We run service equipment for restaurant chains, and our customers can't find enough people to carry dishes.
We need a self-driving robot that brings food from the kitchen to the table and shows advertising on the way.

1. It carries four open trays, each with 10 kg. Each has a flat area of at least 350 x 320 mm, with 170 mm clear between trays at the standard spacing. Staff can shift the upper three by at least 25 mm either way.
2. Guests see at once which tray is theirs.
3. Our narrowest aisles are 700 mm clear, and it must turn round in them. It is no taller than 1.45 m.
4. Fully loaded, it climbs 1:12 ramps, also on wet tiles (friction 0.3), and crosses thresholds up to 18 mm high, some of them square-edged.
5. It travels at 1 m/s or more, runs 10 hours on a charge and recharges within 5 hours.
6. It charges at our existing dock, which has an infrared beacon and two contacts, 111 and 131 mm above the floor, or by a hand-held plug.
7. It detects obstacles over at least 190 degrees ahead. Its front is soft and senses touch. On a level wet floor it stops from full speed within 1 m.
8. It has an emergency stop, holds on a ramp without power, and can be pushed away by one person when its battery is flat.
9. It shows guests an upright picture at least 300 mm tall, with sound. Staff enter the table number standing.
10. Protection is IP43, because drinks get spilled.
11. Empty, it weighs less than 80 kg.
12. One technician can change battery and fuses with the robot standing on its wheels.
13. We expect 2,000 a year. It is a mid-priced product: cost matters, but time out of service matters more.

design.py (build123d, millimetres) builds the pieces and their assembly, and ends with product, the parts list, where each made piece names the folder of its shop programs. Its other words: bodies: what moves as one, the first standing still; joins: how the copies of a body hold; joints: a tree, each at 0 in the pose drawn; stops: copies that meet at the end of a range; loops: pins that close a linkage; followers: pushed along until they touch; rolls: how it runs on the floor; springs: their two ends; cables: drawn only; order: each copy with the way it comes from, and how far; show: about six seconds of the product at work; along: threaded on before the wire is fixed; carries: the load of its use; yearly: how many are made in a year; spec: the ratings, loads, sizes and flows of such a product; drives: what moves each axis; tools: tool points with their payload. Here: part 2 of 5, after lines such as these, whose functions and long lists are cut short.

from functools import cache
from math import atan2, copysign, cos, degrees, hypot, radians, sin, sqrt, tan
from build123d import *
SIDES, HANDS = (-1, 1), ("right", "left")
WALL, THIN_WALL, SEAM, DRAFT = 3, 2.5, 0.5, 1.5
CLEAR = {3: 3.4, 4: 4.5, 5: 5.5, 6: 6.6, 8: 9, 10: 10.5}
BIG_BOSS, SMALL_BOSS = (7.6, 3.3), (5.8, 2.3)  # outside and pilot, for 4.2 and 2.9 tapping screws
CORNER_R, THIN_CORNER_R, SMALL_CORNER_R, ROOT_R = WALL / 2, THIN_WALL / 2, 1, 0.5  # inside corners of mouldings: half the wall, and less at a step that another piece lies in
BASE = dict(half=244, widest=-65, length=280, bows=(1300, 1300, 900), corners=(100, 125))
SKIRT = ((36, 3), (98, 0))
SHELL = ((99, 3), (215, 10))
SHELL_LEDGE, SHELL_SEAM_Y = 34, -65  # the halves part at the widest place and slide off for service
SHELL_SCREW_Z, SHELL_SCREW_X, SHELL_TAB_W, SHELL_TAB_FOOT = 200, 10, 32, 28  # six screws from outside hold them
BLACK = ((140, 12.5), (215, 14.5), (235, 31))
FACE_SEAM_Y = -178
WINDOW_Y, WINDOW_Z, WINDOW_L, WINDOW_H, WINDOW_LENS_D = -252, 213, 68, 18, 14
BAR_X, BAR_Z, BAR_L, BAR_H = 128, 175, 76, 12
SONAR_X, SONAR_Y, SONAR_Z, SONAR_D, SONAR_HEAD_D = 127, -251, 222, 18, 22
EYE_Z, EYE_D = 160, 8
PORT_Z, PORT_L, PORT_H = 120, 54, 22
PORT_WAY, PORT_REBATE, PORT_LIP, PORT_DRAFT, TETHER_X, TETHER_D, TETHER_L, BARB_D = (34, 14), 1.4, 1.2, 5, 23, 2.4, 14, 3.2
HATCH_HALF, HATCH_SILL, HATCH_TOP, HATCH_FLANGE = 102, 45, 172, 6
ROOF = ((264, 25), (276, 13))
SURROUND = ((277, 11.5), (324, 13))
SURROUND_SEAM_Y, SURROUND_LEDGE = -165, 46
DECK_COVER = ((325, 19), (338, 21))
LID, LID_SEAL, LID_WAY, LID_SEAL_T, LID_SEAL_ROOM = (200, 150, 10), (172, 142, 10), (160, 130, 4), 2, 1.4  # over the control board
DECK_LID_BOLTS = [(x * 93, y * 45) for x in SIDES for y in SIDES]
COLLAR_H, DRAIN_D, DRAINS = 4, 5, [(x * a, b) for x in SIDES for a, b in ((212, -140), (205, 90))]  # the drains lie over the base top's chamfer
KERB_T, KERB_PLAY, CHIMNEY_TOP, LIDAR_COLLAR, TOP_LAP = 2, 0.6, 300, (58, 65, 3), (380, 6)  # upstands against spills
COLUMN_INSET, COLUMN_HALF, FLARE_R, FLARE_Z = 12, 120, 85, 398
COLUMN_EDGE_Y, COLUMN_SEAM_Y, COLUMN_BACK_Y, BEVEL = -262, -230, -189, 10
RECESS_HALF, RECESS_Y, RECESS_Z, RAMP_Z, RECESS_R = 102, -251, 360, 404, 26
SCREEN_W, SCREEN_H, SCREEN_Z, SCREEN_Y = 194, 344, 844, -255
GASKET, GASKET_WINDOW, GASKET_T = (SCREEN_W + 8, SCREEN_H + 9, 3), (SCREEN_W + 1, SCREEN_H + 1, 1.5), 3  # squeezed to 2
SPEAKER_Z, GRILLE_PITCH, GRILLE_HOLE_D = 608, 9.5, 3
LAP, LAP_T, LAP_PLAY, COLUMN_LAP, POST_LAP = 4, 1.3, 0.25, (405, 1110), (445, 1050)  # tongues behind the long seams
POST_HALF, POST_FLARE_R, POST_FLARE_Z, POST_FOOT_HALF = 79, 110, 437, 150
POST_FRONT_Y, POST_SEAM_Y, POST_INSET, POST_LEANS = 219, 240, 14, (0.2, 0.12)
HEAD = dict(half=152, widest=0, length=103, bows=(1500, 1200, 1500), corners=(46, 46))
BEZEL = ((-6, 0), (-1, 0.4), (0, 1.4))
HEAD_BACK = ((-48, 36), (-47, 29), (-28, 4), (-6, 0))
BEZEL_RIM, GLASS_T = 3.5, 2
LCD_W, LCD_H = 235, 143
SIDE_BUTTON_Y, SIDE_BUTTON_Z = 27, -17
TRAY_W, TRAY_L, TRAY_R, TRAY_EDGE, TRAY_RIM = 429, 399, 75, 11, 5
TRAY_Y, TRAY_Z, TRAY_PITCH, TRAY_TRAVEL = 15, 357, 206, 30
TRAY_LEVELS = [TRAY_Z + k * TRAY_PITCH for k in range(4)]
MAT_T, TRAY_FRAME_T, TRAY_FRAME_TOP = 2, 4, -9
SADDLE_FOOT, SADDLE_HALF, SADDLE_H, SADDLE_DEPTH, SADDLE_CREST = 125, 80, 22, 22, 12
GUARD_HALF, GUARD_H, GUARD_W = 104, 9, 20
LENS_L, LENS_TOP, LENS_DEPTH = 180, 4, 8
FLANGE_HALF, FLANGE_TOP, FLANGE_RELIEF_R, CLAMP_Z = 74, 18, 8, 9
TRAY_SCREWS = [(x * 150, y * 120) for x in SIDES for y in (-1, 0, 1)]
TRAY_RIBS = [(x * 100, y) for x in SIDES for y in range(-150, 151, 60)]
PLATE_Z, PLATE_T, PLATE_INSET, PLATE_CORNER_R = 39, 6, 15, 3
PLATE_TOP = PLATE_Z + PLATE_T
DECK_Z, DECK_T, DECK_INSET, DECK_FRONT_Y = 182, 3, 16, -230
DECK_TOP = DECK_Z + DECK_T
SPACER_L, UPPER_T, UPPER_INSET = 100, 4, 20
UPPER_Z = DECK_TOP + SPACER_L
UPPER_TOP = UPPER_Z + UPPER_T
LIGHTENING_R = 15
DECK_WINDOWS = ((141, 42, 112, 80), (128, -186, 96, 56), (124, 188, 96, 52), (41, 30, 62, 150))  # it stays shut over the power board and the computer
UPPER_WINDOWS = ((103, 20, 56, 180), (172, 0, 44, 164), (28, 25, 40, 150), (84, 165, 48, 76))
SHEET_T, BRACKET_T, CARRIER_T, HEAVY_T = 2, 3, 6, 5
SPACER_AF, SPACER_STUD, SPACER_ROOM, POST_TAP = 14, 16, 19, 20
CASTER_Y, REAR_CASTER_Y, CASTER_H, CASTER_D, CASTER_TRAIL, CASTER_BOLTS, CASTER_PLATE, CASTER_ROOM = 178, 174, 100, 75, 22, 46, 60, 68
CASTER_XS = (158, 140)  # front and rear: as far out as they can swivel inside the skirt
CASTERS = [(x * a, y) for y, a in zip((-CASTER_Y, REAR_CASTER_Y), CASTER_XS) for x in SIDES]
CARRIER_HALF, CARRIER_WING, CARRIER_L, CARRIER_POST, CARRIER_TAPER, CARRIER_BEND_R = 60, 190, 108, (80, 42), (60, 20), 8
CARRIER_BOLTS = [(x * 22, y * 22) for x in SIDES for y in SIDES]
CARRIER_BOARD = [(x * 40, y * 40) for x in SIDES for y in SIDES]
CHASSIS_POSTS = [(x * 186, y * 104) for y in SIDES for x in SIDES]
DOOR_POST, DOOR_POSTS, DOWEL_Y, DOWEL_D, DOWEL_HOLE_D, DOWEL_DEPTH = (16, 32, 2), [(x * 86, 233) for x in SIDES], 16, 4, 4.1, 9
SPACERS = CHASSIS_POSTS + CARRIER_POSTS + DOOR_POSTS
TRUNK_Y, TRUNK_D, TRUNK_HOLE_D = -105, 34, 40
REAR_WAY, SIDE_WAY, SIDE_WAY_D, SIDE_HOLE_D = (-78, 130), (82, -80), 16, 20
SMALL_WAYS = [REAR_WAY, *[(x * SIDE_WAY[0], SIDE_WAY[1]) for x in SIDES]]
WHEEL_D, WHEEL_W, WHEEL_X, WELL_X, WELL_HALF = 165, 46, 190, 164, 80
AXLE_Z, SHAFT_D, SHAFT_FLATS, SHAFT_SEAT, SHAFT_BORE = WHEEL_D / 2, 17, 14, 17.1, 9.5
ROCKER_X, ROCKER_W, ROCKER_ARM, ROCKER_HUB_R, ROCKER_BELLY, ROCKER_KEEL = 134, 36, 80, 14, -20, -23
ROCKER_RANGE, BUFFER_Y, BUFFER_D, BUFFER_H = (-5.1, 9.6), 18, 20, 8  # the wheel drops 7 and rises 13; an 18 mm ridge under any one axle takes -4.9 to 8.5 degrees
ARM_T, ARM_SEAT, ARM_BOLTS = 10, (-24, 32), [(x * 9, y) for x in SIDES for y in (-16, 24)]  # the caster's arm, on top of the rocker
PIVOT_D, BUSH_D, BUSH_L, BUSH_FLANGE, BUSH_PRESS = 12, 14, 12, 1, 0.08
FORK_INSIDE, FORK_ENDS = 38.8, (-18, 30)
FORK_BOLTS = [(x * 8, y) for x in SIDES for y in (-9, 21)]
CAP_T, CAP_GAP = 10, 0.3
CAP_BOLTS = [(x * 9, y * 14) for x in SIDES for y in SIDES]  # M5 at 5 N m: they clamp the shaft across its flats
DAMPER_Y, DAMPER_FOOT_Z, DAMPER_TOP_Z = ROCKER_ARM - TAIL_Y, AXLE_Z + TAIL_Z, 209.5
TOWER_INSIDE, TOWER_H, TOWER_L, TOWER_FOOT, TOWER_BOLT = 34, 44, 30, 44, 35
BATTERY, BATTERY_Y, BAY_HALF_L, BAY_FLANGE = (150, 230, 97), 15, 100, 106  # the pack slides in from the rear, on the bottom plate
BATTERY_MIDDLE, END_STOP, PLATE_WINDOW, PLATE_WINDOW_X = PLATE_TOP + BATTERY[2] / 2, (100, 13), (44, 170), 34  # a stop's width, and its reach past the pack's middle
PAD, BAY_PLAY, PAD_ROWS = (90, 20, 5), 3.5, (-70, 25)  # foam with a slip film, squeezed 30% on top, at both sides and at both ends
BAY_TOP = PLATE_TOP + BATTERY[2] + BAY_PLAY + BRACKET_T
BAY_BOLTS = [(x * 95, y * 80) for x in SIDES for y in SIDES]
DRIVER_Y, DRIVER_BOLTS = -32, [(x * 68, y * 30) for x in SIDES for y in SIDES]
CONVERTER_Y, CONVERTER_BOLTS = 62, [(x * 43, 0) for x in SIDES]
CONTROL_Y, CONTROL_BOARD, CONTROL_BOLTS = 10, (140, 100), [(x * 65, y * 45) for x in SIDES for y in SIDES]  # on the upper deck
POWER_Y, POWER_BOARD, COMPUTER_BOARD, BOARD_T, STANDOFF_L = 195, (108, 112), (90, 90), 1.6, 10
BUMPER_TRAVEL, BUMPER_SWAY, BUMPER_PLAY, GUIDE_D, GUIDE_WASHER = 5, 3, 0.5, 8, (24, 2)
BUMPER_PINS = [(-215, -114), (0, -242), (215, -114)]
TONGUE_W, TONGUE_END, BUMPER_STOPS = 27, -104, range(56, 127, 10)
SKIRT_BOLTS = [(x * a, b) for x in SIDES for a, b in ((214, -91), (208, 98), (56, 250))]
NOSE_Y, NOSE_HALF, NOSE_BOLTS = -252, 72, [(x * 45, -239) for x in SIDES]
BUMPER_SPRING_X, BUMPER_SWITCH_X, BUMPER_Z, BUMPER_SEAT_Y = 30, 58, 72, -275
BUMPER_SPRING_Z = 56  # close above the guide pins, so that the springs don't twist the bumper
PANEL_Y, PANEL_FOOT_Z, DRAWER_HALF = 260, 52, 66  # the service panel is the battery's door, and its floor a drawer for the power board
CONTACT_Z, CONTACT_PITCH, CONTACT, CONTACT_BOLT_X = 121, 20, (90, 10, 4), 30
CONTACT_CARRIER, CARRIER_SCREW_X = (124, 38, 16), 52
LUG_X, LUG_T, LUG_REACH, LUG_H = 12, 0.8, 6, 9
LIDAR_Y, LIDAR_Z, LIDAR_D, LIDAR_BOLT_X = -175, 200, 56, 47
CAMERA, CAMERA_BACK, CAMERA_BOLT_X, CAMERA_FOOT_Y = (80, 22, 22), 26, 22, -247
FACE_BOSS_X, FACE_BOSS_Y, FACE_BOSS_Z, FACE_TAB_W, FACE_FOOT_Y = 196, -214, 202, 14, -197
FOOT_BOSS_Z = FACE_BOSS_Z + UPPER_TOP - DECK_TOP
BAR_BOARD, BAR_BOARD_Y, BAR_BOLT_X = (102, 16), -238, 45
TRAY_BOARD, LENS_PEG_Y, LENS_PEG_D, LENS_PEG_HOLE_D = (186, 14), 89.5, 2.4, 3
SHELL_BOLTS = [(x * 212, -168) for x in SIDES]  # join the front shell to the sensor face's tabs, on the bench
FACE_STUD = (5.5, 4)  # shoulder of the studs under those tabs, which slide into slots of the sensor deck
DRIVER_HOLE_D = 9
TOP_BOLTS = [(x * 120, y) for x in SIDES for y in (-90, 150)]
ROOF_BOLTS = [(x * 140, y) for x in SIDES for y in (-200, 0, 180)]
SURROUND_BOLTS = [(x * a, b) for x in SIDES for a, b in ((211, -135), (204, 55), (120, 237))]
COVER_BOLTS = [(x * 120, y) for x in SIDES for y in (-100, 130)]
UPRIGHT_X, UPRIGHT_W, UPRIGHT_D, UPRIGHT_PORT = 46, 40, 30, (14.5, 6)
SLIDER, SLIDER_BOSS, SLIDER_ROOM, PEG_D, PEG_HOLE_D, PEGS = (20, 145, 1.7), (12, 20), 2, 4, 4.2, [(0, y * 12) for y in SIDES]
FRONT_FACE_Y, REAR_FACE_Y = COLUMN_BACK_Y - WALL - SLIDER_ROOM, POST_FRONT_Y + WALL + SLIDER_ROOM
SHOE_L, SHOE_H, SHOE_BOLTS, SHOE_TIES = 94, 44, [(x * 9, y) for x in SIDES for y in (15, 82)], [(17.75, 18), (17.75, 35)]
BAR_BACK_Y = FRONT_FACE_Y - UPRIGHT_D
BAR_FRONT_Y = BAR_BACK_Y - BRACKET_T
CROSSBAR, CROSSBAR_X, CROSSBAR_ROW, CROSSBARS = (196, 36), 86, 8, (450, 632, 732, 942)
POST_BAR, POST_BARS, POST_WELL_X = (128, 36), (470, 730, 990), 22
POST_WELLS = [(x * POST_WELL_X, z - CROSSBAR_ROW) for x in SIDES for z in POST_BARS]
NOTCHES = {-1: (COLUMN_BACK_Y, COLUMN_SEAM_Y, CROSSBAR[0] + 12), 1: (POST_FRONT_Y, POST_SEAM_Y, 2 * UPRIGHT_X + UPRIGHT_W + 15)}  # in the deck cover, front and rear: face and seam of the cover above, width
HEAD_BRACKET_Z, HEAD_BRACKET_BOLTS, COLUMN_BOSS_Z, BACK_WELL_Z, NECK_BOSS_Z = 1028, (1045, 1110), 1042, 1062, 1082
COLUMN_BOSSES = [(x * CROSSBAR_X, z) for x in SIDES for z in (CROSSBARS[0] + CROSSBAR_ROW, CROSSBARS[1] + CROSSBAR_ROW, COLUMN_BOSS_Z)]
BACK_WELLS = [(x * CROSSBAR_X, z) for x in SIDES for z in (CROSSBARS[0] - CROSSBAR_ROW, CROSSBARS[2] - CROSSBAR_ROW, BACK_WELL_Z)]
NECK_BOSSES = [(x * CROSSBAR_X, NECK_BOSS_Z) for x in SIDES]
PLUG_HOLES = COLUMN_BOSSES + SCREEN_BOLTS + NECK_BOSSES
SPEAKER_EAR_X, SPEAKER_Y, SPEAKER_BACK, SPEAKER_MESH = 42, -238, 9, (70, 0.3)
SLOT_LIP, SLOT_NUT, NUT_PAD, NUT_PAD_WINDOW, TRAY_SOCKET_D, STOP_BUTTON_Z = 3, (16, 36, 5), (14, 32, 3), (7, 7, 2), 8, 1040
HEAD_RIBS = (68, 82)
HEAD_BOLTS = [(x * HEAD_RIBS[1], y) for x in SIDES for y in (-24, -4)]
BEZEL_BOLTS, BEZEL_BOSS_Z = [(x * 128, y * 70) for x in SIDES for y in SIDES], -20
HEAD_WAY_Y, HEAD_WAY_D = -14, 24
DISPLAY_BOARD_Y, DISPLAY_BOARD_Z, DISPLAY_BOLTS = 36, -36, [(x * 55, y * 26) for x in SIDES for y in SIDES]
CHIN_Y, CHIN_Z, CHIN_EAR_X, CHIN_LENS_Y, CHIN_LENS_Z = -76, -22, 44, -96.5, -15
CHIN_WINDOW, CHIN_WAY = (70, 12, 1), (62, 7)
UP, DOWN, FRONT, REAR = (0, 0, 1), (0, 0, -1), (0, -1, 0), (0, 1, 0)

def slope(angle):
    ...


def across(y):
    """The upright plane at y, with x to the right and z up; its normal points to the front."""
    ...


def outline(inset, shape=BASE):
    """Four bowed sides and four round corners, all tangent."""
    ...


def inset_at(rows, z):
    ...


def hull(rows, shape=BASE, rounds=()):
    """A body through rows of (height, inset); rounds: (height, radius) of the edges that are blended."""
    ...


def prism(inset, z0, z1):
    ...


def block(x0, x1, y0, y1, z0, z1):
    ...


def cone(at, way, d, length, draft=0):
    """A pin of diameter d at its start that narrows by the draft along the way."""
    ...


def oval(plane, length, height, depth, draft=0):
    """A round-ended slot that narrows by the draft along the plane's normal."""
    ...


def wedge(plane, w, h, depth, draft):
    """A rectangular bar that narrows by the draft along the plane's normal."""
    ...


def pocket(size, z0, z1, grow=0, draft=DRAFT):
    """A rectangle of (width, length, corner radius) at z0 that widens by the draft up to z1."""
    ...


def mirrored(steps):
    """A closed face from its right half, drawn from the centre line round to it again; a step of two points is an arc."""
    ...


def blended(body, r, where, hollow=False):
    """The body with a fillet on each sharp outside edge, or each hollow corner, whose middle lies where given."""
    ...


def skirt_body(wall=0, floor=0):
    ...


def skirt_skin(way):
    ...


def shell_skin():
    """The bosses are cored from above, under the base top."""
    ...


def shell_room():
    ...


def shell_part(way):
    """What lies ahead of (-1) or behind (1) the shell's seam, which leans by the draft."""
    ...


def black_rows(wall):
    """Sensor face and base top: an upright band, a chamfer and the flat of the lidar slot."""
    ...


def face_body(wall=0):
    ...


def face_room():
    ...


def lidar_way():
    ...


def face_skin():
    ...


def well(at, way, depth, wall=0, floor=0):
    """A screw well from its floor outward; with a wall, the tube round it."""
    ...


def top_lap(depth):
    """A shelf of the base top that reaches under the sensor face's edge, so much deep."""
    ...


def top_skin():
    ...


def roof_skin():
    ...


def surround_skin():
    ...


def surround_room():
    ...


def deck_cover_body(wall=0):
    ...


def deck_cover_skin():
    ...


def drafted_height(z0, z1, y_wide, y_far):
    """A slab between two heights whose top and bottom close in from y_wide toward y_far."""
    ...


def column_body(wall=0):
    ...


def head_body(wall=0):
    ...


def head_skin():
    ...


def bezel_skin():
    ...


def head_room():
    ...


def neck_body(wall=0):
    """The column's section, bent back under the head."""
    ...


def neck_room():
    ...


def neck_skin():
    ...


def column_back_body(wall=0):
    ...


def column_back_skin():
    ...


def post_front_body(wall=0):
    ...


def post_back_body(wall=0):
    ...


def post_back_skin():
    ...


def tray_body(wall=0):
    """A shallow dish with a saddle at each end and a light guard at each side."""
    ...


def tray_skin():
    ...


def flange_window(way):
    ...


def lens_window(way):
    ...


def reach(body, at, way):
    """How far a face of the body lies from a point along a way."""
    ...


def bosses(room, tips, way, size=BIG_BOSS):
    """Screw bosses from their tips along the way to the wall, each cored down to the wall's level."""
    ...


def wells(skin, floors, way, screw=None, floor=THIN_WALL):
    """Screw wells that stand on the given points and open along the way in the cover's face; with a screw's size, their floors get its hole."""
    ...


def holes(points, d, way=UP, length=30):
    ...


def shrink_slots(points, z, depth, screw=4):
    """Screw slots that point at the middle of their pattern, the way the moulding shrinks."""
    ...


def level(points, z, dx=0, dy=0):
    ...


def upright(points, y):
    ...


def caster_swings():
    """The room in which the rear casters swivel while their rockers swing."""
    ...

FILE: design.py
@cache
def make_skirt():
    with BuildPart() as part:
        add(skirt_skin(1))
        add(skirt_body(WALL, WALL), mode=Mode.SUBTRACT)
        with BuildSketch(Plane.XY.offset(30)):  # openings in the floor
            add(outline(42))
            Rectangle(2 * WHEEL_X + WHEEL_W + 10, 2 * WELL_HALF)
            with Locations(*CASTERS[:2]):
                Circle(CASTER_ROOM - 2)
            add(caster_swings())
            with Locations(*[(x - copysign(5, x), TONGUE_END + BUMPER_TRAVEL + 1) for x, _ in BUMPER_PINS[::2]]):
                Rectangle(TONGUE_W + 2 * BUMPER_SWAY + 11, 50, align=(Align.CENTER, Align.MAX))
            with Locations(*CHASSIS_POSTS, *DOOR_POSTS):
                Circle(13)
        extrude(amount=PLATE_Z - 30, mode=Mode.SUBTRACT)
        shrink_slots(SKIRT_BOLTS, SKIRT[0][0], WALL)
        extrude(hatch(-0.3), 30, dir=REAR, mode=Mode.SUBTRACT)
    return part.part


PORT_PLANE = Plane((0, inset_at(SHELL, PORT_Z) - BASE["length"], PORT_Z), x_dir=(1, 0, 0), z_dir=(0, SHELL[0][0] - SHELL[1][0], SHELL[1][1] - SHELL[0][1]))  # on the shell's face


def port(depth=5):
    """The service port in the grey band, as its side core forms it: a rebate for the cover, the opening, and a hole for the tether."""
    inside = PORT_PLANE.offset(-WALL - 1)
    ways = [oval(inside, *PORT_WAY, WALL, -PORT_DRAFT), cone(inside.from_local_coords((TETHER_X, 0)), inside.z_dir, TETHER_D, WALL, -PORT_DRAFT)]
    return oval(PORT_PLANE.offset(-PORT_REBATE), PORT_L + 0.4, PORT_H + 0.4, depth, -PORT_DRAFT) + ways


SHELL_SITES = [*(Pos(x * BASE["half"], SHELL_SEAM_Y) * Rot(0, 0, -90 * x) for x in SIDES), Pos(0, BASE["length"])]  # of its three tabs: on the outline, y outward
SHELL_SEAT = Plane((0, -inset_at(SHELL, SHELL_SCREW_Z) - 0.05, SHELL_SCREW_Z), x_dir=(1, 0, 0), z_dir=(0, SHELL[1][0] - SHELL[0][0], SHELL[1][1] - SHELL[0][1]))  # the shell's face there
SHELL_SCREWS = [site * SHELL_SEAT.location * Pos(x * SHELL_SCREW_X, 0) for site in SHELL_SITES for x in SIDES]


def shell_holes(way):
    return [Plane(screw) for screw in SHELL_SCREWS if way * (screw.position.Y - SHELL_SEAM_Y) > 0]


@cache
def shell_ring():
    tips = level(SHELL_BOLTS, DECK_TOP + BRACKET_T)
    with BuildPart() as part:
        add(shell_skin())
        add(shell_room() - [cone(tip, UP, BIG_BOSS[0], 27, -0.7) for tip in tips], mode=Mode.SUBTRACT)
        add([prism(SHELL_LEDGE, 190, 220), *(cone(tip, UP, BIG_BOSS[1], 12, 0.6) for tip in tips)], mode=Mode.SUBTRACT)
    return part.part


@cache
def shell_moulding(way):
    with BuildPart() as part:
        add(shell_ring() & shell_part(way))
        if way < 0:
            add(hull([(z, inset_at(BLACK, z) - SEAM) for z in (125, 220)]) & block(-300, 300, -300, FACE_SEAM_Y + 2, 120, 230), mode=Mode.SUBTRACT)
            add(port(), mode=Mode.SUBTRACT)
        else:
            extrude(hatch(-0.3), 30, dir=REAR, mode=Mode.SUBTRACT)
    return part.part


def shell_half(way):
    with BuildPart() as part:
        add(shell_moulding(way))
        for hole in shell_holes(way):
            holes([hole.origin], CLEAR[4], hole.z_dir, 8)
    return part.part


@cache
def make_front_shell():
    return shell_half(-1)


@cache
def make_rear_shell():
    return shell_half(1)


def hatch(inset, sill=HATCH_SILL):
    """The battery's doorway through shell and skirt, on the service panel's face; it is widest where they meet."""
    waist = SKIRT[1][0] + SEAM
    side = [(HATCH_HALF - inset - abs(z - waist) * slope(2), z) for z in (sill + inset, waist, HATCH_TOP - inset)]
    with BuildSketch(across(PANEL_Y), mode=Mode.PRIVATE) as opening:
        add(mirrored([(0, side[0][1]), *side, (0, side[-1][1])]))
        rows = opening.vertices().group_by(Axis.Y)
        fillet(rows[0] + rows[-1], 10 - inset)
    return opening.sketch


@cache
def make_hatch_frame():
    """Shuts the gap between the flat service panel and the bowed shell and skirt."""
    depth, waist = BASE["length"] - PANEL_Y + 1, SKIRT[1][0]
    skin = [SKIRT[0], (waist - 3, inset_at(SKIRT, waist - 3)), *SHELL]
    floor = (Pos(0, 2) * hatch(WALL)).face()
    room = Solid.extrude_taper(floor.fillet_2d(HATCH_HALF, [v for v in floor.vertices() if abs(v.Z - waist) < 1]), (0, depth - 2, 0), -DRAFT)
    with BuildPart() as part:
        loft([hatch(0.2), Pos(0, depth) * hatch(0.2 + depth * slope(1))])
        add(blended(room, SMALL_CORNER_R, lambda p: p.Y < PANEL_Y + WALL), mode=Mode.SUBTRACT)
        extrude(hatch(HATCH_FLANGE, PANEL_FOOT_Z - WALL), 2, dir=REAR, mode=Mode.SUBTRACT)
        add(hull(skin), mode=Mode.INTERSECT)
    return part.part


@cache
def port_cover_skin():
    """z points out of the shell. The flap lies in the rebate and a lip behind the wall, which they grip between them; a barbed stalk tethers it."""
    length, high = (size + 0.7 for size in PORT_WAY)
    with BuildPart() as skin:
        add(oval(Plane.XY.offset(-PORT_REBATE), PORT_L, PORT_H, PORT_REBATE, DRAFT))
        add(oval(Plane.XY.offset(-PORT_REBATE), length, high, PORT_REBATE - WALL, PORT_DRAFT))
        add(oval(Plane.XY.offset(-WALL), PORT_WAY[0] + 2 * PORT_LIP, PORT_WAY[1] + 2 * PORT_LIP, -2.5, 30))
        add([cone((TETHER_X, 0, -1), DOWN, TETHER_D, TETHER_L, 0.6), cone((TETHER_X, 0, -TETHER_L), DOWN, BARB_D, 3, 15)])
        add(cone((1.5 - PORT_L / 2, 0, 0.6 - PORT_REBATE), UP, 6, 2, -20), mode=Mode.SUBTRACT)  # nail notch
    return skin.part


@cache
def make_port_cover():
    with BuildPart() as part:
        add(port_cover_skin())
        add(oval(Plane.XY.offset(-2), PORT_WAY[0] - 3.6, PORT_WAY[1] - 3.6, -5, -3), mode=Mode.SUBTRACT)
    return part.part


def bar_plane(x):
    return Plane((x * BAR_X, BAR_BOARD_Y, BAR_Z), x_dir=(1, 0, 0), z_dir=FRONT)


@cache
def make_sensor_face():
    room = face_room()
    with BuildPart() as part:
        add(face_skin())
        add(room - [cone((x * SONAR_X, SONAR_Y + 10, SONAR_Z), FRONT, SONAR_D + 5, 30, -1) for x in SIDES]
            - [cone((x * SONAR_X, SONAR_Y + THIN_WALL, SONAR_Z), FRONT, SONAR_HEAD_D + 5, 20, -DRAFT) for x in SIDES], mode=Mode.SUBTRACT)
        add([cone((x * SONAR_X, SONAR_Y + THIN_WALL, SONAR_Z), REAR, SONAR_D + 0.4, FACE_SEAM_Y - SONAR_Y, -0.7) for x in SIDES], mode=Mode.SUBTRACT)
        holes([(x * SONAR_X, SONAR_Y, SONAR_Z) for x in SIDES], SONAR_D - 0.5, FRONT, 8)  # squeezes the sensor's rubber sleeve
        add([oval(bar_plane(x), BAR_L + 1.2, BAR_H + 1.2, 35, 1) for x in SIDES], mode=Mode.SUBTRACT)
        add(oval(Plane((0, WINDOW_Y + 12, WINDOW_Z - 0.5), x_dir=(1, 0, 0), z_dir=FRONT), WINDOW_L - 2, WINDOW_H - 3, 18, 1), mode=Mode.SUBTRACT)
        add(cone((0, -259, EYE_Z), FRONT, EYE_D + 4, 6.5, -1))
        holes([(0, -264, EYE_Z)], EYE_D, FRONT, 12)
        add(lidar_way(), mode=Mode.SUBTRACT)
        for tip in [(x * FACE_BOSS_X, FACE_BOSS_Y, FACE_BOSS_Z) for x in SIDES]:  # bosses in the round corners
            add(cone(tip, FRONT, BIG_BOSS[0], 30, -0.7) & face_body(WALL / 2))
            add(cone(tip, FRONT, BIG_BOSS[1], reach(room, tip, FRONT) - 0.5, 0.6), mode=Mode.SUBTRACT)
        bosses(room, [(x * BAR_X + dx * BAR_BOLT_X, BAR_BOARD_Y, BAR_Z) for x in SIDES for dx in SIDES], FRONT, SMALL_BOSS)
    return part.part


@cache
def light_bar_skin():
    inset = inset_at(BLACK, BAR_Z)
    nose = oval(bar_plane(1), BAR_L + 0.9, BAR_H + 0.9, 35, 1) & prism(inset - 0.2, 160, 190)
    shoulder = oval(bar_plane(1), BAR_L + 4.4, BAR_H + 4, 35, 1) & prism(inset + WALL + 0.25, 160, 190)
    return blended(nose + shoulder, ROOT_R, lambda p: True, hollow=True)


@cache
def make_light_bar():
    with BuildPart() as part:
        add(light_bar_skin())
        room = oval(bar_plane(1), BAR_L - 1.6, BAR_H - 1.6, 35, 1) & prism(inset_at(BLACK, BAR_Z) + 2, 160, 190)
        add(blended(room, SMALL_CORNER_R, lambda p: p.Y < BAR_BOARD_Y - 1), mode=Mode.SUBTRACT)
    return part.part


@cache
def make_sensor_window():
    with BuildPart() as part:
        add(oval(Plane.XY, WINDOW_L + 4, WINDOW_H + 4, 2.4, 3))
        add(oval(Plane.XY.offset(1.6), WINDOW_L - 1, WINDOW_H - 1, 1, -20), mode=Mode.SUBTRACT)
        lens = ((WINDOW_L - WINDOW_H) / 2, 0, 1.6)  # a ring round the projector's lens
        add(cone(lens, UP, WINDOW_LENS_D + 1, 0.6, 20) - cone(lens, UP, WINDOW_LENS_D - 1.4, 0.6, -20))
    return part.part


@cache
def make_base_top():
    top = BLACK[2][0]
    with BuildPart() as part:
        add(top_skin())
        root = wedge(Plane((0, FACE_SEAM_Y, top - 1)), TOP_LAP[0] + 2, 2 * WALL + 0.6, -WALL - 2, 1)
        add(hull(black_rows(WALL)) - [top_lap(THIN_WALL), root], mode=Mode.SUBTRACT)
        wells(top_skin(), level(TOP_BOLTS, DECK_TOP), UP)
        shrink_slots(TOP_BOLTS, DECK_TOP, THIN_WALL, 3)
        add(cone((0, TRUNK_Y, top - WALL - 1), UP, TRUNK_D + 1, 40, DRAFT), mode=Mode.SUBTRACT)
        add([cone(at, UP, SPACER_ROOM, 12, DRAFT) for at in level(SPACERS, top - WALL - 3)], mode=Mode.SUBTRACT)
        add(lidar_way(), mode=Mode.SUBTRACT)
    return blended(part.part, CORNER_R, lambda p: abs(p.Z - top + WALL) < 0.01, hollow=True)


def chimney(wall=0):
    """The trunk's way from the slot roof up through the upper deck: its lip stands above the deck and the shoes, so that spills pass outside it to the drains."""
    return cone((0, TRUNK_Y, CHIMNEY_TOP), DOWN, TRUNK_D + 2 * wall, CHIMNEY_TOP - ROOF[0][0] - wall, -1)


@cache
def make_slot_roof():
    floor = ROOF[0][0] + WALL
    room = hull([(z, inset_at(ROOF, z) + 4.2) for z in (floor, ROOF[1][0] + 1)], rounds=[(floor, CORNER_R)])
    with BuildPart() as part:
        add(roof_skin())
        add(room, mode=Mode.SUBTRACT)
        bosses(room, level(ROOF_BOLTS, UPPER_Z), DOWN)
        add([cone(at, UP, SPACER_ROOM + 4, COLLAR_H + 0.5, DRAFT) for at in level(SPACERS, floor - 0.5)])  # spills stop at these collars and leave by the drains
        add([cone(at, UP, SPACER_ROOM - 0.5, 10, -DRAFT) for at in level(SPACERS, floor - WALL)], mode=Mode.SUBTRACT)
        add([cone(at, UP, DRAIN_D, WALL, -DRAFT) for at in level(DRAINS, floor - WALL)], mode=Mode.SUBTRACT)
        add(chimney(THIN_WALL))
        add(chimney(), mode=Mode.SUBTRACT)
    return blended(part.part, SMALL_CORNER_R, lambda p: abs(p.Z - floor) < 0.01, hollow=True)


@cache
def make_surround():
    z1 = SURROUND[1][0] - WALL
    with BuildPart() as part:
        add(surround_skin())
        add(surround_room(), mode=Mode.SUBTRACT)
        add([prism(SURROUND_LEDGE, z1 - 1, z1 + 5), block(-74, 74, 200, REAR_FACE_Y + UPRIGHT_D + 2, z1 - 1, z1 + 5)], mode=Mode.SUBTRACT)
        wells(surround_skin(), level(SURROUND_BOLTS, UPPER_TOP), UP)
        shrink_slots(SURROUND_BOLTS, UPPER_TOP, THIN_WALL)
    return part.part


@cache
def make_deck_cover():
    top, middle = DECK_COVER[1][0], Pos(0, CONTROL_Y)
    under = top - SHEET_T - THIN_WALL
    ledges = [middle * pocket(size, z, top, SEAM + THIN_WALL) for size, z in ((LID, under), (LID_SEAL, under - LID_SEAL_ROOM))]
    lid_bosses = [cone(at, DOWN, SMALL_BOSS[0], 13, 0.7) for at in level(DECK_LID_BOLTS, top, dy=CONTROL_Y)]
    with BuildPart() as part:
        add(deck_cover_skin())
        room = blended(deck_cover_body(THIN_WALL) - ledges, THIN_CORNER_R, lambda p: p.Z > DECK_COVER[0][0])
        add(room - lid_bosses, mode=Mode.SUBTRACT)
        add(middle * pocket(LID_WAY, under - 2, top, draft=-DRAFT), mode=Mode.SUBTRACT)
        wells(deck_cover_skin(), level(COVER_BOLTS, UPPER_TOP), UP)
        shrink_slots(COVER_BOLTS, UPPER_TOP, THIN_WALL)
        for way, (face, _, width) in NOTCHES.items():  # for the uprights
            add(wedge(Plane((0, face + way * (WALL + 25), 320)), width, 52, 24, DRAFT), mode=Mode.SUBTRACT)
    return part.part


@cache
def column_room():
    return blended(column_body(WALL), CORNER_R, lambda p: UPPER_TOP < p.Z < COLUMN_BOSS_Z and p.Y < SURROUND_SEAM_Y and (abs(p.X) > RECESS_HALF + 2 or p.Z < RAMP_Z))


def column_opening():
    """Behind its seam the column's front keeps only the two ears of the surround."""
    return prism(COLUMN_INSET + 10, 200, 1200) & block(-300, 300, COLUMN_SEAM_Y, 0, 100, 1300)


@cache
def make_column_front():
    room = column_room()
    with BuildPart() as part:
        add(column_body())
        add([room, column_opening()], mode=Mode.SUBTRACT)
        with BuildSketch(across(RECESS_Y + 5)):
            with Locations((0, SCREEN_Z)):
                RectangleRounded(*GASKET_WINDOW)
            with Locations((0, SPEAKER_Z)):
                Circle(GRILLE_HOLE_D / 2)
                for ring in (1, 2, 3):
                    with PolarLocations(ring * GRILLE_PITCH, 6 * ring):
                        Circle(GRILLE_HOLE_D / 2)
        extrude(amount=12, mode=Mode.SUBTRACT)
        bosses(room, upright(COLUMN_BOSSES, BAR_FRONT_Y), FRONT)
        for tip in [(x * FACE_BOSS_X, FACE_BOSS_Y, FOOT_BOSS_Z) for x in SIDES]:  # the flared foot is screwed to the upper deck
            add(cone(tip, FRONT, BIG_BOSS[0], 30, -0.7) & prism(COLUMN_INSET + WALL / 2, UPPER_TOP, FLARE_Z))
            add(cone(tip, FRONT, BIG_BOSS[1], reach(room, tip, FRONT) - 1, 0.6), mode=Mode.SUBTRACT)
        bosses(room, [(x * SPEAKER_EAR_X, SPEAKER_Y, SPEAKER_Z) for x in SIDES], FRONT, SMALL_BOSS)
    return part.part


@cache
def make_neck():
    with BuildPart() as part:
        add(neck_skin())
        add(neck_room(), mode=Mode.SUBTRACT)
        bosses(neck_body(WALL), upright(NECK_BOSSES, BAR_FRONT_Y), FRONT)
    return part.part


def tray_slots(y, lead):
    """Slots in which the sliders' bosses travel; the sliders shut them from behind at every height."""
    width = SLIDER_BOSS[0] + 2 * SEAM
    with BuildSketch(across(y + 5), mode=Mode.PRIVATE) as slots:
        for z in TRAY_LEVELS:
            travel = TRAY_TRAVEL if z > TRAY_Z else SEAM
            with Locations(*[(x * UPRIGHT_X, z + CLAMP_Z) for x in SIDES]):
                SlotOverall(2 * travel + SLIDER_BOSS[1], width, rotation=90)
            if lead and z > TRAY_Z:
                with Locations((0, z + CLAMP_Z)):
                    SlotOverall(2 * travel + width, width, rotation=90)
    extrude(slots.sketch, 10, dir=FRONT, mode=Mode.SUBTRACT)


def laps(y, way, own, other, heights):
    """A tongue inside each side wall that reaches from the seam at y into the other cover. own, other: each wall's inside half width at the seam, and its lean."""
    root, tip = other[0] - LAP_PLAY, other[0] - LAP_PLAY - (LAP - SEAM) * other[1]
    heel = tip - LAP_T - 0.3
    run = (own[0] + 0.5 - heel) / own[1]
    section = [(own[0] + 1, 0), (root, 0), (tip, LAP), (tip - LAP_T, LAP), (heel, -run)]
    ends = drafted_height(*heights, y - way * (run + 1), y + way * (LAP + 1))
    return [Solid.extrude(Face(Wire.make_polygon([(x * a, y + way * b, heights[0]) for a, b in section])), (0, 0, heights[1] - heights[0])) & ends for x in SIDES]


@cache
def make_column_back():
    seam, socket = COLUMN_SEAM_Y + SEAM, (0, FRONT_FACE_Y, TRAY_Z + CLAMP_Z)
    leans = 2 * BEVEL / (COLUMN_BACK_Y - seam), BEVEL / (COLUMN_SEAM_Y - COLUMN_EDGE_Y)
    walls = [(COLUMN_HALF + BEVEL - step - WALL * hypot(1, lean), lean) for step, lean in zip((SEAM, 0), leans)]
    with BuildPart() as part:
        add(column_back_skin())
        add([column_back_body(WALL), head_room()], mode=Mode.SUBTRACT)
        wells(column_back_skin(), upright(BACK_WELLS, BAR_BACK_Y), REAR, 3)
        tray_slots(COLUMN_BACK_Y, True)
        add(laps(seam, -1, *walls, COLUMN_LAP))
        add(cone(socket, REAR, SLIDER_BOSS[0], SLIDER_ROOM + 1, -DRAFT))  # seat of the lowest tray's socket
        add(cone(socket, REAR, TRAY_SOCKET_D + 0.5, 6, DRAFT), mode=Mode.SUBTRACT)
        holes(upright(PLUG_HOLES, COLUMN_BACK_Y), DRIVER_HOLE_D, REAR, 10)  # for the screws of the column's front, neck and screen, with the trays in place
    return part.part


@cache
def post_front_room():
    return blended(post_front_body(WALL), CORNER_R, lambda p: abs(p.Y - POST_FRONT_Y - WALL) < 0.01 and p.Z > DECK_COVER[1][0])


@cache
def post_back_room():
    return blended(post_back_body(WALL), CORNER_R, lambda p: p.Y > POST_SEAM_Y + 7 and p.Z > SURROUND[1][0])


@cache
def make_post_front():
    with BuildPart() as part:
        add(post_front_body())
        add(post_front_room(), mode=Mode.SUBTRACT)
        bosses(post_front_room(), [(0, REAR_FACE_Y + UPRIGHT_D, z + CROSSBAR_ROW) for z in POST_BARS], FRONT)
        tray_slots(POST_FRONT_Y, False)
        add(laps(POST_SEAM_Y - SEAM, 1, *[(POST_HALF - WALL, lean) for lean in POST_LEANS], POST_LAP))
    return part.part


@cache
def make_post_back():
    with BuildPart() as part:
        add(post_back_skin())
        add(post_back_room(), mode=Mode.SUBTRACT)
        wells(post_back_skin(), upright(POST_WELLS, REAR_FACE_Y + UPRIGHT_D + BRACKET_T), REAR, 3)
        holes([(0, BASE["length"] - POST_INSET, STOP_BUTTON_Z)], 22.3, REAR, 12)  # IEC 60947-5-1 panel hole, 22 mm
    return part.part


def side_button_plane():
    """On the head's flank, facing out."""
    point, normal = min(head_body().find_intersection_points(Axis((0, SIDE_BUTTON_Y, SIDE_BUTTON_Z), (-1, 0, 0))), key=lambda hit: hit[0].X)
    return Plane(point, z_dir=normal)


CHIN_PLANE = Plane((0, inset_at(HEAD_BACK[2:], CHIN_LENS_Z) - HEAD["length"], CHIN_LENS_Z), x_dir=(1, 0, 0), z_dir=(0, HEAD_BACK[2][0] - HEAD_BACK[3][0], -HEAD_BACK[2][1]))  # on the head's lower edge
CHIN_SEAT = CHIN_PLANE.offset(-CHIN_WINDOW[2] - 0.3)


def chin_opening(depth=3):
    """The chin camera's opening and the rebate for its window, as the side core forms them."""
    length, high, _ = CHIN_WINDOW
    return oval(CHIN_PLANE.offset(-WALL - 0.6), *CHIN_WAY, WALL, -12) + oval(CHIN_SEAT, length + 0.3, high + 0.3, depth, -12)

@cache
def head_moulding():
    room, back = head_body(WALL), HEAD_BACK[0][0]
    ribs = [wedge(Plane((x * a, 0, back + WALL - 1)), 2, 190, 12, 1) for x in SIDES for a in HEAD_RIBS]  # carry a hand's push to the bracket
    with BuildPart() as part:
        add(head_skin())
        add(room - [well((x, y, BEZEL_BOSS_Z - WALL), DOWN, 30, 2, WALL) for x, y in BEZEL_BOLTS] - [cone((x, y, back), UP, BIG_BOSS[0] + 0.6, 13.5, 1) for x, y in HEAD_BOLTS] - ribs, mode=Mode.SUBTRACT)
        holes(level(BEZEL_BOLTS, BEZEL_BOSS_Z), CLEAR[4], UP, 8)
        bosses(room, level(DISPLAY_BOLTS, DISPLAY_BOARD_Z, dy=DISPLAY_BOARD_Y), DOWN, SMALL_BOSS)
        bosses(room, [(x * CHIN_EAR_X, CHIN_Y, CHIN_Z) for x in SIDES], DOWN, SMALL_BOSS)
        holes([(0, HEAD_WAY_Y, back)], HEAD_WAY_D, UP, 10)
        add(chin_opening(), mode=Mode.SUBTRACT)
    return part.part


@cache
def make_head_back():
    with BuildPart() as part:
        add(head_moulding())
        holes([side_button_plane().origin], 12, side_button_plane().z_dir, 10)
    return part.part


@cache
def make_chin_window():  # passes infrared
    with BuildPart() as part:
        with BuildSketch():
            SlotOverall(*CHIN_WINDOW[:2])
        extrude(amount=CHIN_WINDOW[2])
    return part.part


@cache
def make_head_bezel():
    ledge = -GLASS_T - THIN_WALL
    room = hull([(BEZEL[0][0] - 1, WALL - 0.1), (ledge, WALL)], HEAD)
    with BuildPart() as part:
        add(bezel_skin())
        add(room, mode=Mode.SUBTRACT)
        with BuildSketch(Plane.XY.offset(ledge)):
            RectangleRounded(LCD_W + 2, LCD_H + 2, 2)
        extrude(amount=THIN_WALL, mode=Mode.SUBTRACT)
        bosses(room, level(BEZEL_BOLTS, BEZEL_BOSS_Z), UP)
    return part.part


@cache
def tray_moulding():
    under, lens_back = -MAT_T - THIN_WALL, TRAY_W / 2 - LENS_DEPTH - BOARD_T - 0.2
    with BuildPart() as part:
        add(tray_skin())
        room = blended(tray_body(THIN_WALL), THIN_CORNER_R, lambda p: p.Z > -TRAY_EDGE)
        add(room - [well((x, y, TRAY_FRAME_TOP + WALL), UP, 3.5, 2, WALL) for x, y in TRAY_SCREWS], mode=Mode.SUBTRACT)
        shrink_slots(TRAY_SCREWS, TRAY_FRAME_TOP, WALL, 3)
        add([wedge(Plane((x, y, under + 0.5), z_dir=DOWN, x_dir=(1, 0, 0)), 170, 1.5, under + 0.5 - TRAY_FRAME_TOP, 1) for x, y in TRAY_RIBS])
        keepers = [wedge(Plane((x * (lens_back - 6), y, GUARD_H), z_dir=DOWN, x_dir=(1, 0, 0)), 12.3, 1.7, GUARD_H - TRAY_FRAME_TOP, 0.6) for x in SIDES for y in (-66, -22, 22, 66)]
        add([rib & tray_body(1) for rib in keepers])  # behind the LED boards
        add([window(way) for window in (flange_window, lens_window) for way in SIDES], mode=Mode.SUBTRACT)
    return part.part


def key_holes():
    """Square to the saddles' slopes, where the clamp screws' axes pass the middle of the wall."""
    foot = Vector(0, TRAY_L / 2 - SADDLE_DEPTH, -MAT_T - 1)
    rise = Vector(0, SADDLE_DEPTH - SADDLE_CREST, SADDLE_H - foot.Z)
    out = Vector(0, -rise.Z, rise.Y).normalized()
    at = foot + rise * ((CLAMP_Z + out.Z * THIN_WALL / 2 - foot.Z) / rise.Z)
    return [Plane((x * UPRIGHT_X, y * at.Y, at.Z), z_dir=(0, y * out.Y, out.Z)) for y in SIDES for x in SIDES]


@cache
def make_tray():
    with BuildPart() as part:
        add(tray_moulding())
        for hole in key_holes():  # for a straight hexagon key, shut by plugs
            holes([hole.origin], DRIVER_HOLE_D, hole.z_dir, 8)
    return part.part


@cache
def tray_lens_skin():
    """z points out of the tray's side, x along it, y up from the frame."""
    high = LENS_TOP - TRAY_FRAME_TOP
    shoulder = wedge(Plane((0, high / 2 + 1.1, 0)), TRAY_BOARD[0] + 2, high + 2.2, LENS_DEPTH - 3, 1)
    nose = wedge(Plane((0, high / 2 + 0.05, 4)), LENS_L, high - 0.1, LENS_DEPTH - 4, 2)
    shoulder = blended(shoulder, SMALL_CORNER_R, lambda p: p.Y > high and p.Z > 4)  # clears the tray's inside corner
    return blended(shoulder + nose, ROOT_R, lambda p: p.Y > 1, hollow=True)


@cache
def make_tray_lens():
    with BuildPart() as part:
        add(tray_lens_skin())
        add(blended(wedge(Plane((0, TRAY_BOARD[1] / 2, 0)), LENS_L - 6, 9, LENS_DEPTH - 2, 2), SMALL_CORNER_R, lambda p: p.Z > 1), mode=Mode.SUBTRACT)
        add([cone((x * LENS_PEG_Y, TRAY_BOARD[1] / 2, 0.5), DOWN, LENS_PEG_D, BOARD_T + 0.5) for x in SIDES])
    return part.part


def mat_outline():
    """Corners as (x, y, radius): the mat lies inside the rim, clear of guards and saddles."""
    x, y = TRAY_W / 2 - TRAY_RIM - 1, TRAY_L / 2 - TRAY_RIM - 1
    inner_x, inner_y = TRAY_W / 2 - GUARD_W - 1, TRAY_L / 2 - SADDLE_DEPTH - 1
    quarter = [(inner_x, GUARD_HALF + 1, 2), (x, GUARD_HALF + 1, 2), (x, y, TRAY_R - TRAY_RIM - 1), (SADDLE_FOOT + 1, y, 2), (SADDLE_FOOT + 1, inner_y, 2)]
    half = quarter + [(-a, b, r) for a, b, r in quarter[::-1]]
    return half + [(-a, -b, r) for a, b, r in half]


@cache
def make_tray_mat():
    with BuildPart() as part:
        with BuildSketch() as mat:
            Polygon(*[corner[:2] for corner in mat_outline()], align=None)
            for x, y, r in mat_outline():
                fillet(mat.vertices().sort_by_distance((x, y))[0], r)
        extrude(amount=MAT_T)
    return part.part


@cache
def contact_carrier_skin():
    """z points out of the service panel."""
    with BuildPart() as skin:
        add(wedge(Plane.XY, *CONTACT_CARRIER, 2))
        fillet(skin.edges().group_by(Axis.Z)[1], 6)
        fillet(skin.edges().group_by(Axis.Z)[-1], 2)
    return skin.part


CONTACT_BOLTS = [(x * CONTACT_BOLT_X, y * CONTACT_PITCH / 2) for x in SIDES for y in SIDES]


@cache
def make_contact_carrier():
    w, h, depth = CONTACT_CARRIER
    room = wedge(Plane.XY.offset(-1), w - 2 * THIN_WALL, h - 2 * THIN_WALL, depth - THIN_WALL + 1, 2)
    with BuildPart() as part:
        add(contact_carrier_skin())
        add(room.fillet(3.5, room.edges().group_by(Axis.Z)[1]), mode=Mode.SUBTRACT)
        bosses(room, [(x * CARRIER_SCREW_X, 0, 0) for x in SIDES], UP)
        holes(level(CONTACT_BOLTS, depth), CLEAR[3], UP, 8)
        add([oval(Plane((LUG_X + 2.5, y * CONTACT_PITCH / 2, depth - 4)), 15, 7.6, 5, DRAFT) for y in SIDES], mode=Mode.SUBTRACT)  # the lugs bear on the contacts themselves
    return part.part


# ---------------------------------------------------------------- sheet metal

def bent(plane, points, t, inside=None):
    """The section of a bent sheet: the points follow one face, the metal lies to their left; the inside radius is t unless it is given."""
    p = [Vector(q) for q in points]
    ways = [(b - a).normalized() for a, b in zip(p, p[1:])]
    lefts = [Vector(-w.Y, w.X) for w in ways]
    faces = []
    for shift in (0, t):
        run = [[p[0] + lefts[0] * shift]]
        for corner, a, b, na, nb in zip(p[1:], ways, ways[1:], lefts, lefts[1:]):
            turn = 1 if a.cross(b).Z > 0 else -1
            r = (inside or t) + (t if turn > 0 else 0)
            centre = corner + (na + nb) * (turn * r / (1 + na.dot(nb)))
            run.append([centre - n.normalized() * (turn * r - shift) for n in (na, na + nb, nb)])
        faces.append([*run, [p[-1] + lefts[-1] * shift]])
    ring = faces[0] + [step[::-1] for step in faces[1][::-1]]
    edges = [Edge.make_three_point_arc(*step) for step in ring if len(step) == 3] + [Edge.make_line(a[-1], b[0]) for a, b in zip(ring, ring[1:] + ring[:1])]
    return plane * Face(Wire(edges))


def fold(section, way, length, start=None):
    """A bent section drawn out along the way, about its plane unless a start is given."""
    extrude(Pos(Vector(way) * (-length / 2 if start is None else start)) * section, length, dir=way)


def round_corners(part, t, r, where=lambda p: True):
    """Rounds the blank's corners: the short edges between two cut faces."""
    def is_corner(e):
        faces = [f for f in part.faces() if any(e.is_same(k) for k in f.edges())]
        return len(faces) == 2 and abs(faces[0].normal_at(e @ 0.5).dot(faces[1].normal_at(e @ 0.5))) < 0.9
    fillet([e for e in part.edges().filter_by(GeomType.LINE) if abs(e.length - t) < 1e-4 and where(e @ 0.5) and is_corner(e)], r)


def is_kink(sketch, corner):
    a, b = (edge.tangent_at(Vector(corner)) for edge in sketch.edges() if edge.distance_to(corner) < 1e-4)
    return abs(a.dot(b)) < 0.9


def circles(points, d):
    with Locations(*points):
        Circle(d / 2, mode=Mode.SUBTRACT)


def lighten(windows):
    for x, y, width, length in windows:
        with Locations(*both([(x, y)])):
            RectangleRounded(width, length, LIGHTENING_R, mode=Mode.SUBTRACT)


def shifted(points, dx=0, dy=0):
    return [(x + dx, y + dy) for x, y in points]


def both(points):
    return [(side * x, y) for side in SIDES for x, y in points]


CARRIER_SCREWS = shifted(CARRIER_BOLTS, dy=-CASTER_Y)
FORK_SCREWS = both([(ROCKER_X + x, ROCKER_ARM - y) for x, y in FORK_BOLTS])
DOWELS = shifted(DOOR_POSTS, dy=DOWEL_Y)
SHELL_TAB_BOLTS = both([(SHELL_SCREW_X - 2, -SHELL_TAB_FOOT)])
SHELL_TAB_FEET = [tuple((site * Pos(x, y)).position)[:2] for site in SHELL_SITES for x, y in SHELL_TAB_BOLTS]
TOWER_SCREWS = both([(ROCKER_X + x * TOWER_BOLT, DAMPER_Y) for x in SIDES])
CASTER_SCREWS = [(x * CASTER_BOLTS / 2, y * CASTER_BOLTS / 2) for x in SIDES for y in SIDES]
LIDAR_FEET = both([(LIDAR_BOLT_X, LIDAR_Y)])
CAMERA_FEET = both([(CAMERA_BOLT_X, CAMERA_FOOT_Y)])
FACE_FEET = both([(FACE_BOSS_X, FACE_FOOT_Y)])
FRAMES = [Pos(0, FRONT_FACE_Y, UPPER_TOP) * Rot(0, 0, 180), Pos(0, REAR_FACE_Y, UPPER_TOP)]  # y runs from the slot face through the uprights
SHOES = [frame * Pos(0, UPRIGHT_D, 0) * Rot(0, 0, 180) for frame in FRAMES]
SHOE_SCREWS = [tuple((shoe * Pos(x, y)).position)[:2] for shoe in SHOES for x, y in SHOE_BOLTS]
PORT_SCREWS = [tuple((frame * Pos(x * UPRIGHT_X + u * UPRIGHT_PORT[0], UPRIGHT_PORT[1])).position)[:2] for frame in FRAMES for x in SIDES for u in SIDES]


@cache
def make_bottom_plate():
    with BuildPart() as part:
        with BuildSketch() as plate:
            add(outline(PLATE_INSET))
            for x, y in CASTERS:
                with Locations(Pos(x, y) * Rot(0, 0, copysign(45 if x > 0 else 135, y)) * Pos(50, 0)):
                    SlotCenterToCenter(100, 2 * CASTER_ROOM - 2, mode=Mode.SUBTRACT)
            add(caster_swings(), mode=Mode.SUBTRACT)
            with Locations(*both([(WELL_X + 50, 0)])):
                RectangleRounded(100, 2 * WELL_HALF, 8, mode=Mode.SUBTRACT)
            with Locations((0, NOSE_Y - 24)):
                RectangleRounded(96, 40, 4, mode=Mode.SUBTRACT)
            rim = outline(PLATE_INSET).outer_wire()
            fillet([corner for corner in plate.vertices() if rim.distance_to(corner) < 0.01 and is_kink(plate, corner)], PLATE_CORNER_R)
            with Locations(*both([(PLATE_WINDOW_X, 0)])):
                RectangleRounded(*PLATE_WINDOW, 20, mode=Mode.SUBTRACT)
            circles(CHASSIS_POSTS + DOOR_POSTS, CLEAR[8])
            circles(DOWELS, DOWEL_HOLE_D)
            circles(FORK_SCREWS, CLEAR[5])
            circles([*CARRIER_SCREWS, *BUMPER_PINS, *both([(ROCKER_X, BUFFER_Y)])], 6)
            circles(BAY_BOLTS + NOSE_BOLTS, 5)
            circles(SKIRT_BOLTS, 4)
        extrude(amount=PLATE_T)
    return part.part


@cache
def make_caster_carrier():
    high = CASTER_H - PLATE_TOP
    half = [(CARRIER_HALF, 0), (CARRIER_HALF, high), (CARRIER_WING, high)]
    with BuildPart() as part:
        fold(bent(Plane.XZ, [(-x, z) for x, z in half[::-1]] + half, CARRIER_T, CARRIER_BEND_R), REAR, CARRIER_L)
        with BuildSketch():  # the wings taper, to clear the shell's round corners
            run, cut = CARRIER_TAPER
            edge = [(0, CARRIER_L / 2), (CARRIER_WING - run, CARRIER_L / 2), (CARRIER_WING, CARRIER_L / 2 - cut)]
            add(mirrored(edge + [(x, -y) for x, y in edge[::-1]]))
        extrude(amount=CASTER_H, both=True, mode=Mode.INTERSECT)
        round_corners(part, CARRIER_T, 8)
        holes(level([*CARRIER_BOLTS], 0) + level(both(shifted(CASTER_SCREWS, CASTER_XS[0])), high), CLEAR[6])
        holes(level(both([CARRIER_POST]), high), CLEAR[8])
        holes(level(CARRIER_BOARD, 0), 3)
    return part.part


ARM_CASTER = (CASTER_XS[1] - ROCKER_X, ROCKER_ARM - REAR_CASTER_Y)


@cache
def make_caster_arm():
    """In the rocker's plan; it is turned over for the other side."""
    (x, y), half, plate = ARM_CASTER, ROCKER_W / 2, CASTER_PLATE / 2 + 2
    right, left = ([(s * half, ARM_SEAT[1]), (s * half, ARM_SEAT[0]), (x + s * plate, y + plate), (x + s * plate, y - plate)] for s in SIDES)
    with BuildPart() as part:
        with BuildSketch() as arm:
            Polygon(*right, *left[::-1], align=None)
            fillet(arm.vertices(), 6)
            circles(ARM_BOLTS, CLEAR[5])
            circles(shifted(CASTER_SCREWS, x, y), CLEAR[6])
        extrude(amount=ARM_T)
    return part.part


@cache
def make_sensor_deck():
    with BuildPart() as part:
        with BuildSketch():
            add(outline(DECK_INSET + 3))
            with Locations(*both([(145, DECK_FRONT_Y - 30)])):
                RectangleRounded(200, 60, 3, mode=Mode.SUBTRACT)
            with Locations(*shifted(FACE_FEET, dy=-19)):  # the front covers slide in on their studs
                SlotCenterToCenter(40, FACE_STUD[0] + 0.5, rotation=90, mode=Mode.SUBTRACT)
            with Locations(*both([(FACE_BOSS_X, DECK_FRONT_Y)])):
                Rectangle(10, 10, rotation=45, mode=Mode.SUBTRACT)
            with Locations(*[(x + copysign(10, x), y - 34) for x, y in SHELL_BOLTS]):
                RectangleRounded(30, 80, 4, mode=Mode.SUBTRACT)
            lighten(DECK_WINDOWS)
            circles(both([(ROCKER_X, DAMPER_Y)]), TOWER_INSIDE + 5)
            circles([(0, TRUNK_Y)], TRUNK_HOLE_D)
            circles(SMALL_WAYS, SIDE_HOLE_D)
            circles(SPACERS, CLEAR[8])
            circles(TOWER_SCREWS, CLEAR[5])
            circles(SHELL_TAB_FEET, 4)
            circles(CAMERA_FEET, CLEAR[3])
            circles([*TOP_BOLTS, *LIDAR_FEET], 3)
        extrude(amount=DECK_T)
    return part.part


def corner_tab(foot_hole):
    with BuildPart() as part:
        fold(bent(Plane.YZ, [(FACE_BOSS_Y, FACE_BOSS_Z + 7), (FACE_BOSS_Y, DECK_TOP), (FACE_FOOT_Y + 7, DECK_TOP)], BRACKET_T), (1, 0, 0), FACE_TAB_W)
        round_corners(part, BRACKET_T, 3)
        holes([(0, FACE_BOSS_Y, FACE_BOSS_Z)], CLEAR[4], REAR, 10)
        holes([(0, FACE_FOOT_Y, DECK_TOP)], foot_hole, UP, 8)
    return part.part


@cache
def make_face_tab():
    """Its foot ends in a cross piece for the front shell's boss, with a hole for either side."""
    x, y = SHELL_BOLTS[1][0] - FACE_BOSS_X, SHELL_BOLTS[1][1]
    with BuildPart() as part:
        add(corner_tab(4))
        with BuildSketch(Plane((0, y, DECK_TOP))):
            RectangleRounded(2 * x + FACE_TAB_W, FACE_TAB_W, 3)
            Rectangle(FACE_TAB_W, y - FACE_FOOT_Y - 3, align=(Align.CENTER, Align.MAX))
            circles(both([(x, 0)]), CLEAR[4])
        extrude(amount=BRACKET_T)
    return part.part


@cache
def make_shell_tab():
    wall = [(-inset_at(SHELL, z) - WALL - 0.12, z) for z in (DECK_TOP, SHELL_SCREW_Z + 7)]
    with BuildPart() as part:
        fold(bent(Plane.YZ, [(-SHELL_TAB_FOOT - 7, DECK_TOP), *wall], BRACKET_T), (1, 0, 0), SHELL_TAB_W)
        round_corners(part, BRACKET_T, 3)
        holes(level(SHELL_TAB_BOLTS, DECK_TOP), CLEAR[4], UP, 8)
        holes([SHELL_SEAT.from_local_coords((x * SHELL_SCREW_X, 0)) for x in SIDES], 4, SHELL_SEAT.z_dir, 16)
    return part.part


@cache
def make_foot_tab():
    return corner_tab(CLEAR[4])


@cache
def make_upper_deck():
    with BuildPart() as part:
        with BuildSketch():
            add(outline(UPPER_INSET))
            lighten(UPPER_WINDOWS)
            circles([(0, TRUNK_Y)], TRUNK_HOLE_D)
            circles(SPACERS, CLEAR[8])
            circles(PORT_SCREWS + SHOE_SCREWS, CLEAR[6])
            circles([*SURROUND_BOLTS, *COVER_BOLTS, *FACE_FEET], 4)
            circles(shifted(CONTROL_BOLTS, dy=CONTROL_Y), 3)
        extrude(amount=UPPER_T)
        shrink_slots(ROOF_BOLTS, 0, UPPER_T)
    return part.part


@cache
def make_rocker_fork():
    half, high = FORK_INSIDE / 2 + HEAVY_T, AXLE_Z - PLATE_TOP
    with BuildPart() as part:
        fold(bent(Plane.XZ, [(-half, 60), (-half, 0), (half, 0), (half, 60)], HEAVY_T), REAR, 80, -20)
        with BuildSketch(Plane.YZ) as cheek:
            a, b = FORK_ENDS
            Polygon((a, -1), (b, -1), (b, 20), (10, high + ROCKER_HUB_R), (-12, high + ROCKER_HUB_R), (a, 20), align=None)
            fillet(cheek.vertices().group_by(Axis.Y)[-1], 10)
        extrude(amount=40, both=True, mode=Mode.INTERSECT)
        holes([(0, 0, high)], PIVOT_D, (1, 0, 0), 60)
        holes(level(FORK_BOLTS, 0), 5)
    return part.part


@cache
def make_damper_tower():
    half = [(TOWER_INSIDE / 2, TOWER_H - BRACKET_T), (TOWER_INSIDE / 2, 0), (TOWER_FOOT, 0)]
    with BuildPart() as part:
        fold(bent(Plane.XZ, [(-x, z) for x, z in half[::-1]] + half, BRACKET_T), REAR, TOWER_L)
        round_corners(part, BRACKET_T, 4)
        holes([(0, 0, DAMPER_TOP_Z - DECK_TOP)], 8.4, (1, 0, 0), 50)
        holes(level(both([(TOWER_BOLT, 0)]), 0), CLEAR[5])
    return part.part


@cache
def make_axle_cap():
    with BuildPart() as part:
        with BuildSketch():
            RectangleRounded(ROCKER_W - 1, 44, 5)
            circles(CAP_BOLTS, CLEAR[5])
        extrude(amount=CAP_T)
    return part.part


@cache
def make_battery_bay():
    """A tunnel that is open to the rear, with a stop for the pack in front."""
    w, front, high = BATTERY[0] / 2 + BAY_PLAY, BATTERY_Y - BATTERY[1] / 2 - BAY_PLAY, BAY_TOP - BRACKET_T - PLATE_TOP
    half = [(w, high), (w, 0), (BAY_FLANGE, 0)]
    with BuildPart() as part:
        fold(bent(Plane.XZ, [(-x, z) for x, z in half[::-1]] + half, BRACKET_T), REAR, 2 * BAY_HALF_L)
        fold(bent(Plane.YZ, [(front, BATTERY[2] / 2 - END_STOP[1]), (front, high), (0, high)], BRACKET_T), (1, 0, 0), END_STOP[0])
        round_corners(part, BRACKET_T, 5, lambda p: p.Z < high - 10)
        holes(level(BAY_BOLTS, 0), CLEAR[5])
        holes(level(DRIVER_BOLTS, high, dy=DRIVER_Y) + level(CONVERTER_BOLTS, high, dy=CONVERTER_Y), 3)
    return part.part


@cache
def make_battery_pad():
    with BuildPart() as part:
        with BuildSketch():
            RectangleRounded(*PAD[:2], 4)
        extrude(amount=PAD[2])
    return part.part


@cache
def make_nose_bracket():
    with BuildPart() as part:
        fold(bent(Plane.YZ, [(NOSE_Y, PORT_Z + 15), (NOSE_Y, PLATE_TOP), (NOSE_Y + 19.5, PLATE_TOP)], SHEET_T), (1, 0, 0), 2 * NOSE_HALF)
        round_corners(part, SHEET_T, 4)
        holes(level(NOSE_BOLTS, PLATE_TOP), CLEAR[5], UP, 8)
        holes(level(BUMPER_PINS[1:2], PLATE_TOP), 7, UP, 8)
        holes(upright(both([(BUMPER_SPRING_X, BUMPER_SPRING_Z)]), NOSE_Y), CLEAR[5], REAR)
        holes(upright(both([(BUMPER_SWITCH_X, BUMPER_Z)]), NOSE_Y), 10.2, REAR)
        holes([(0, NOSE_Y, PORT_Z)], 12.2, REAR)
    return part.part
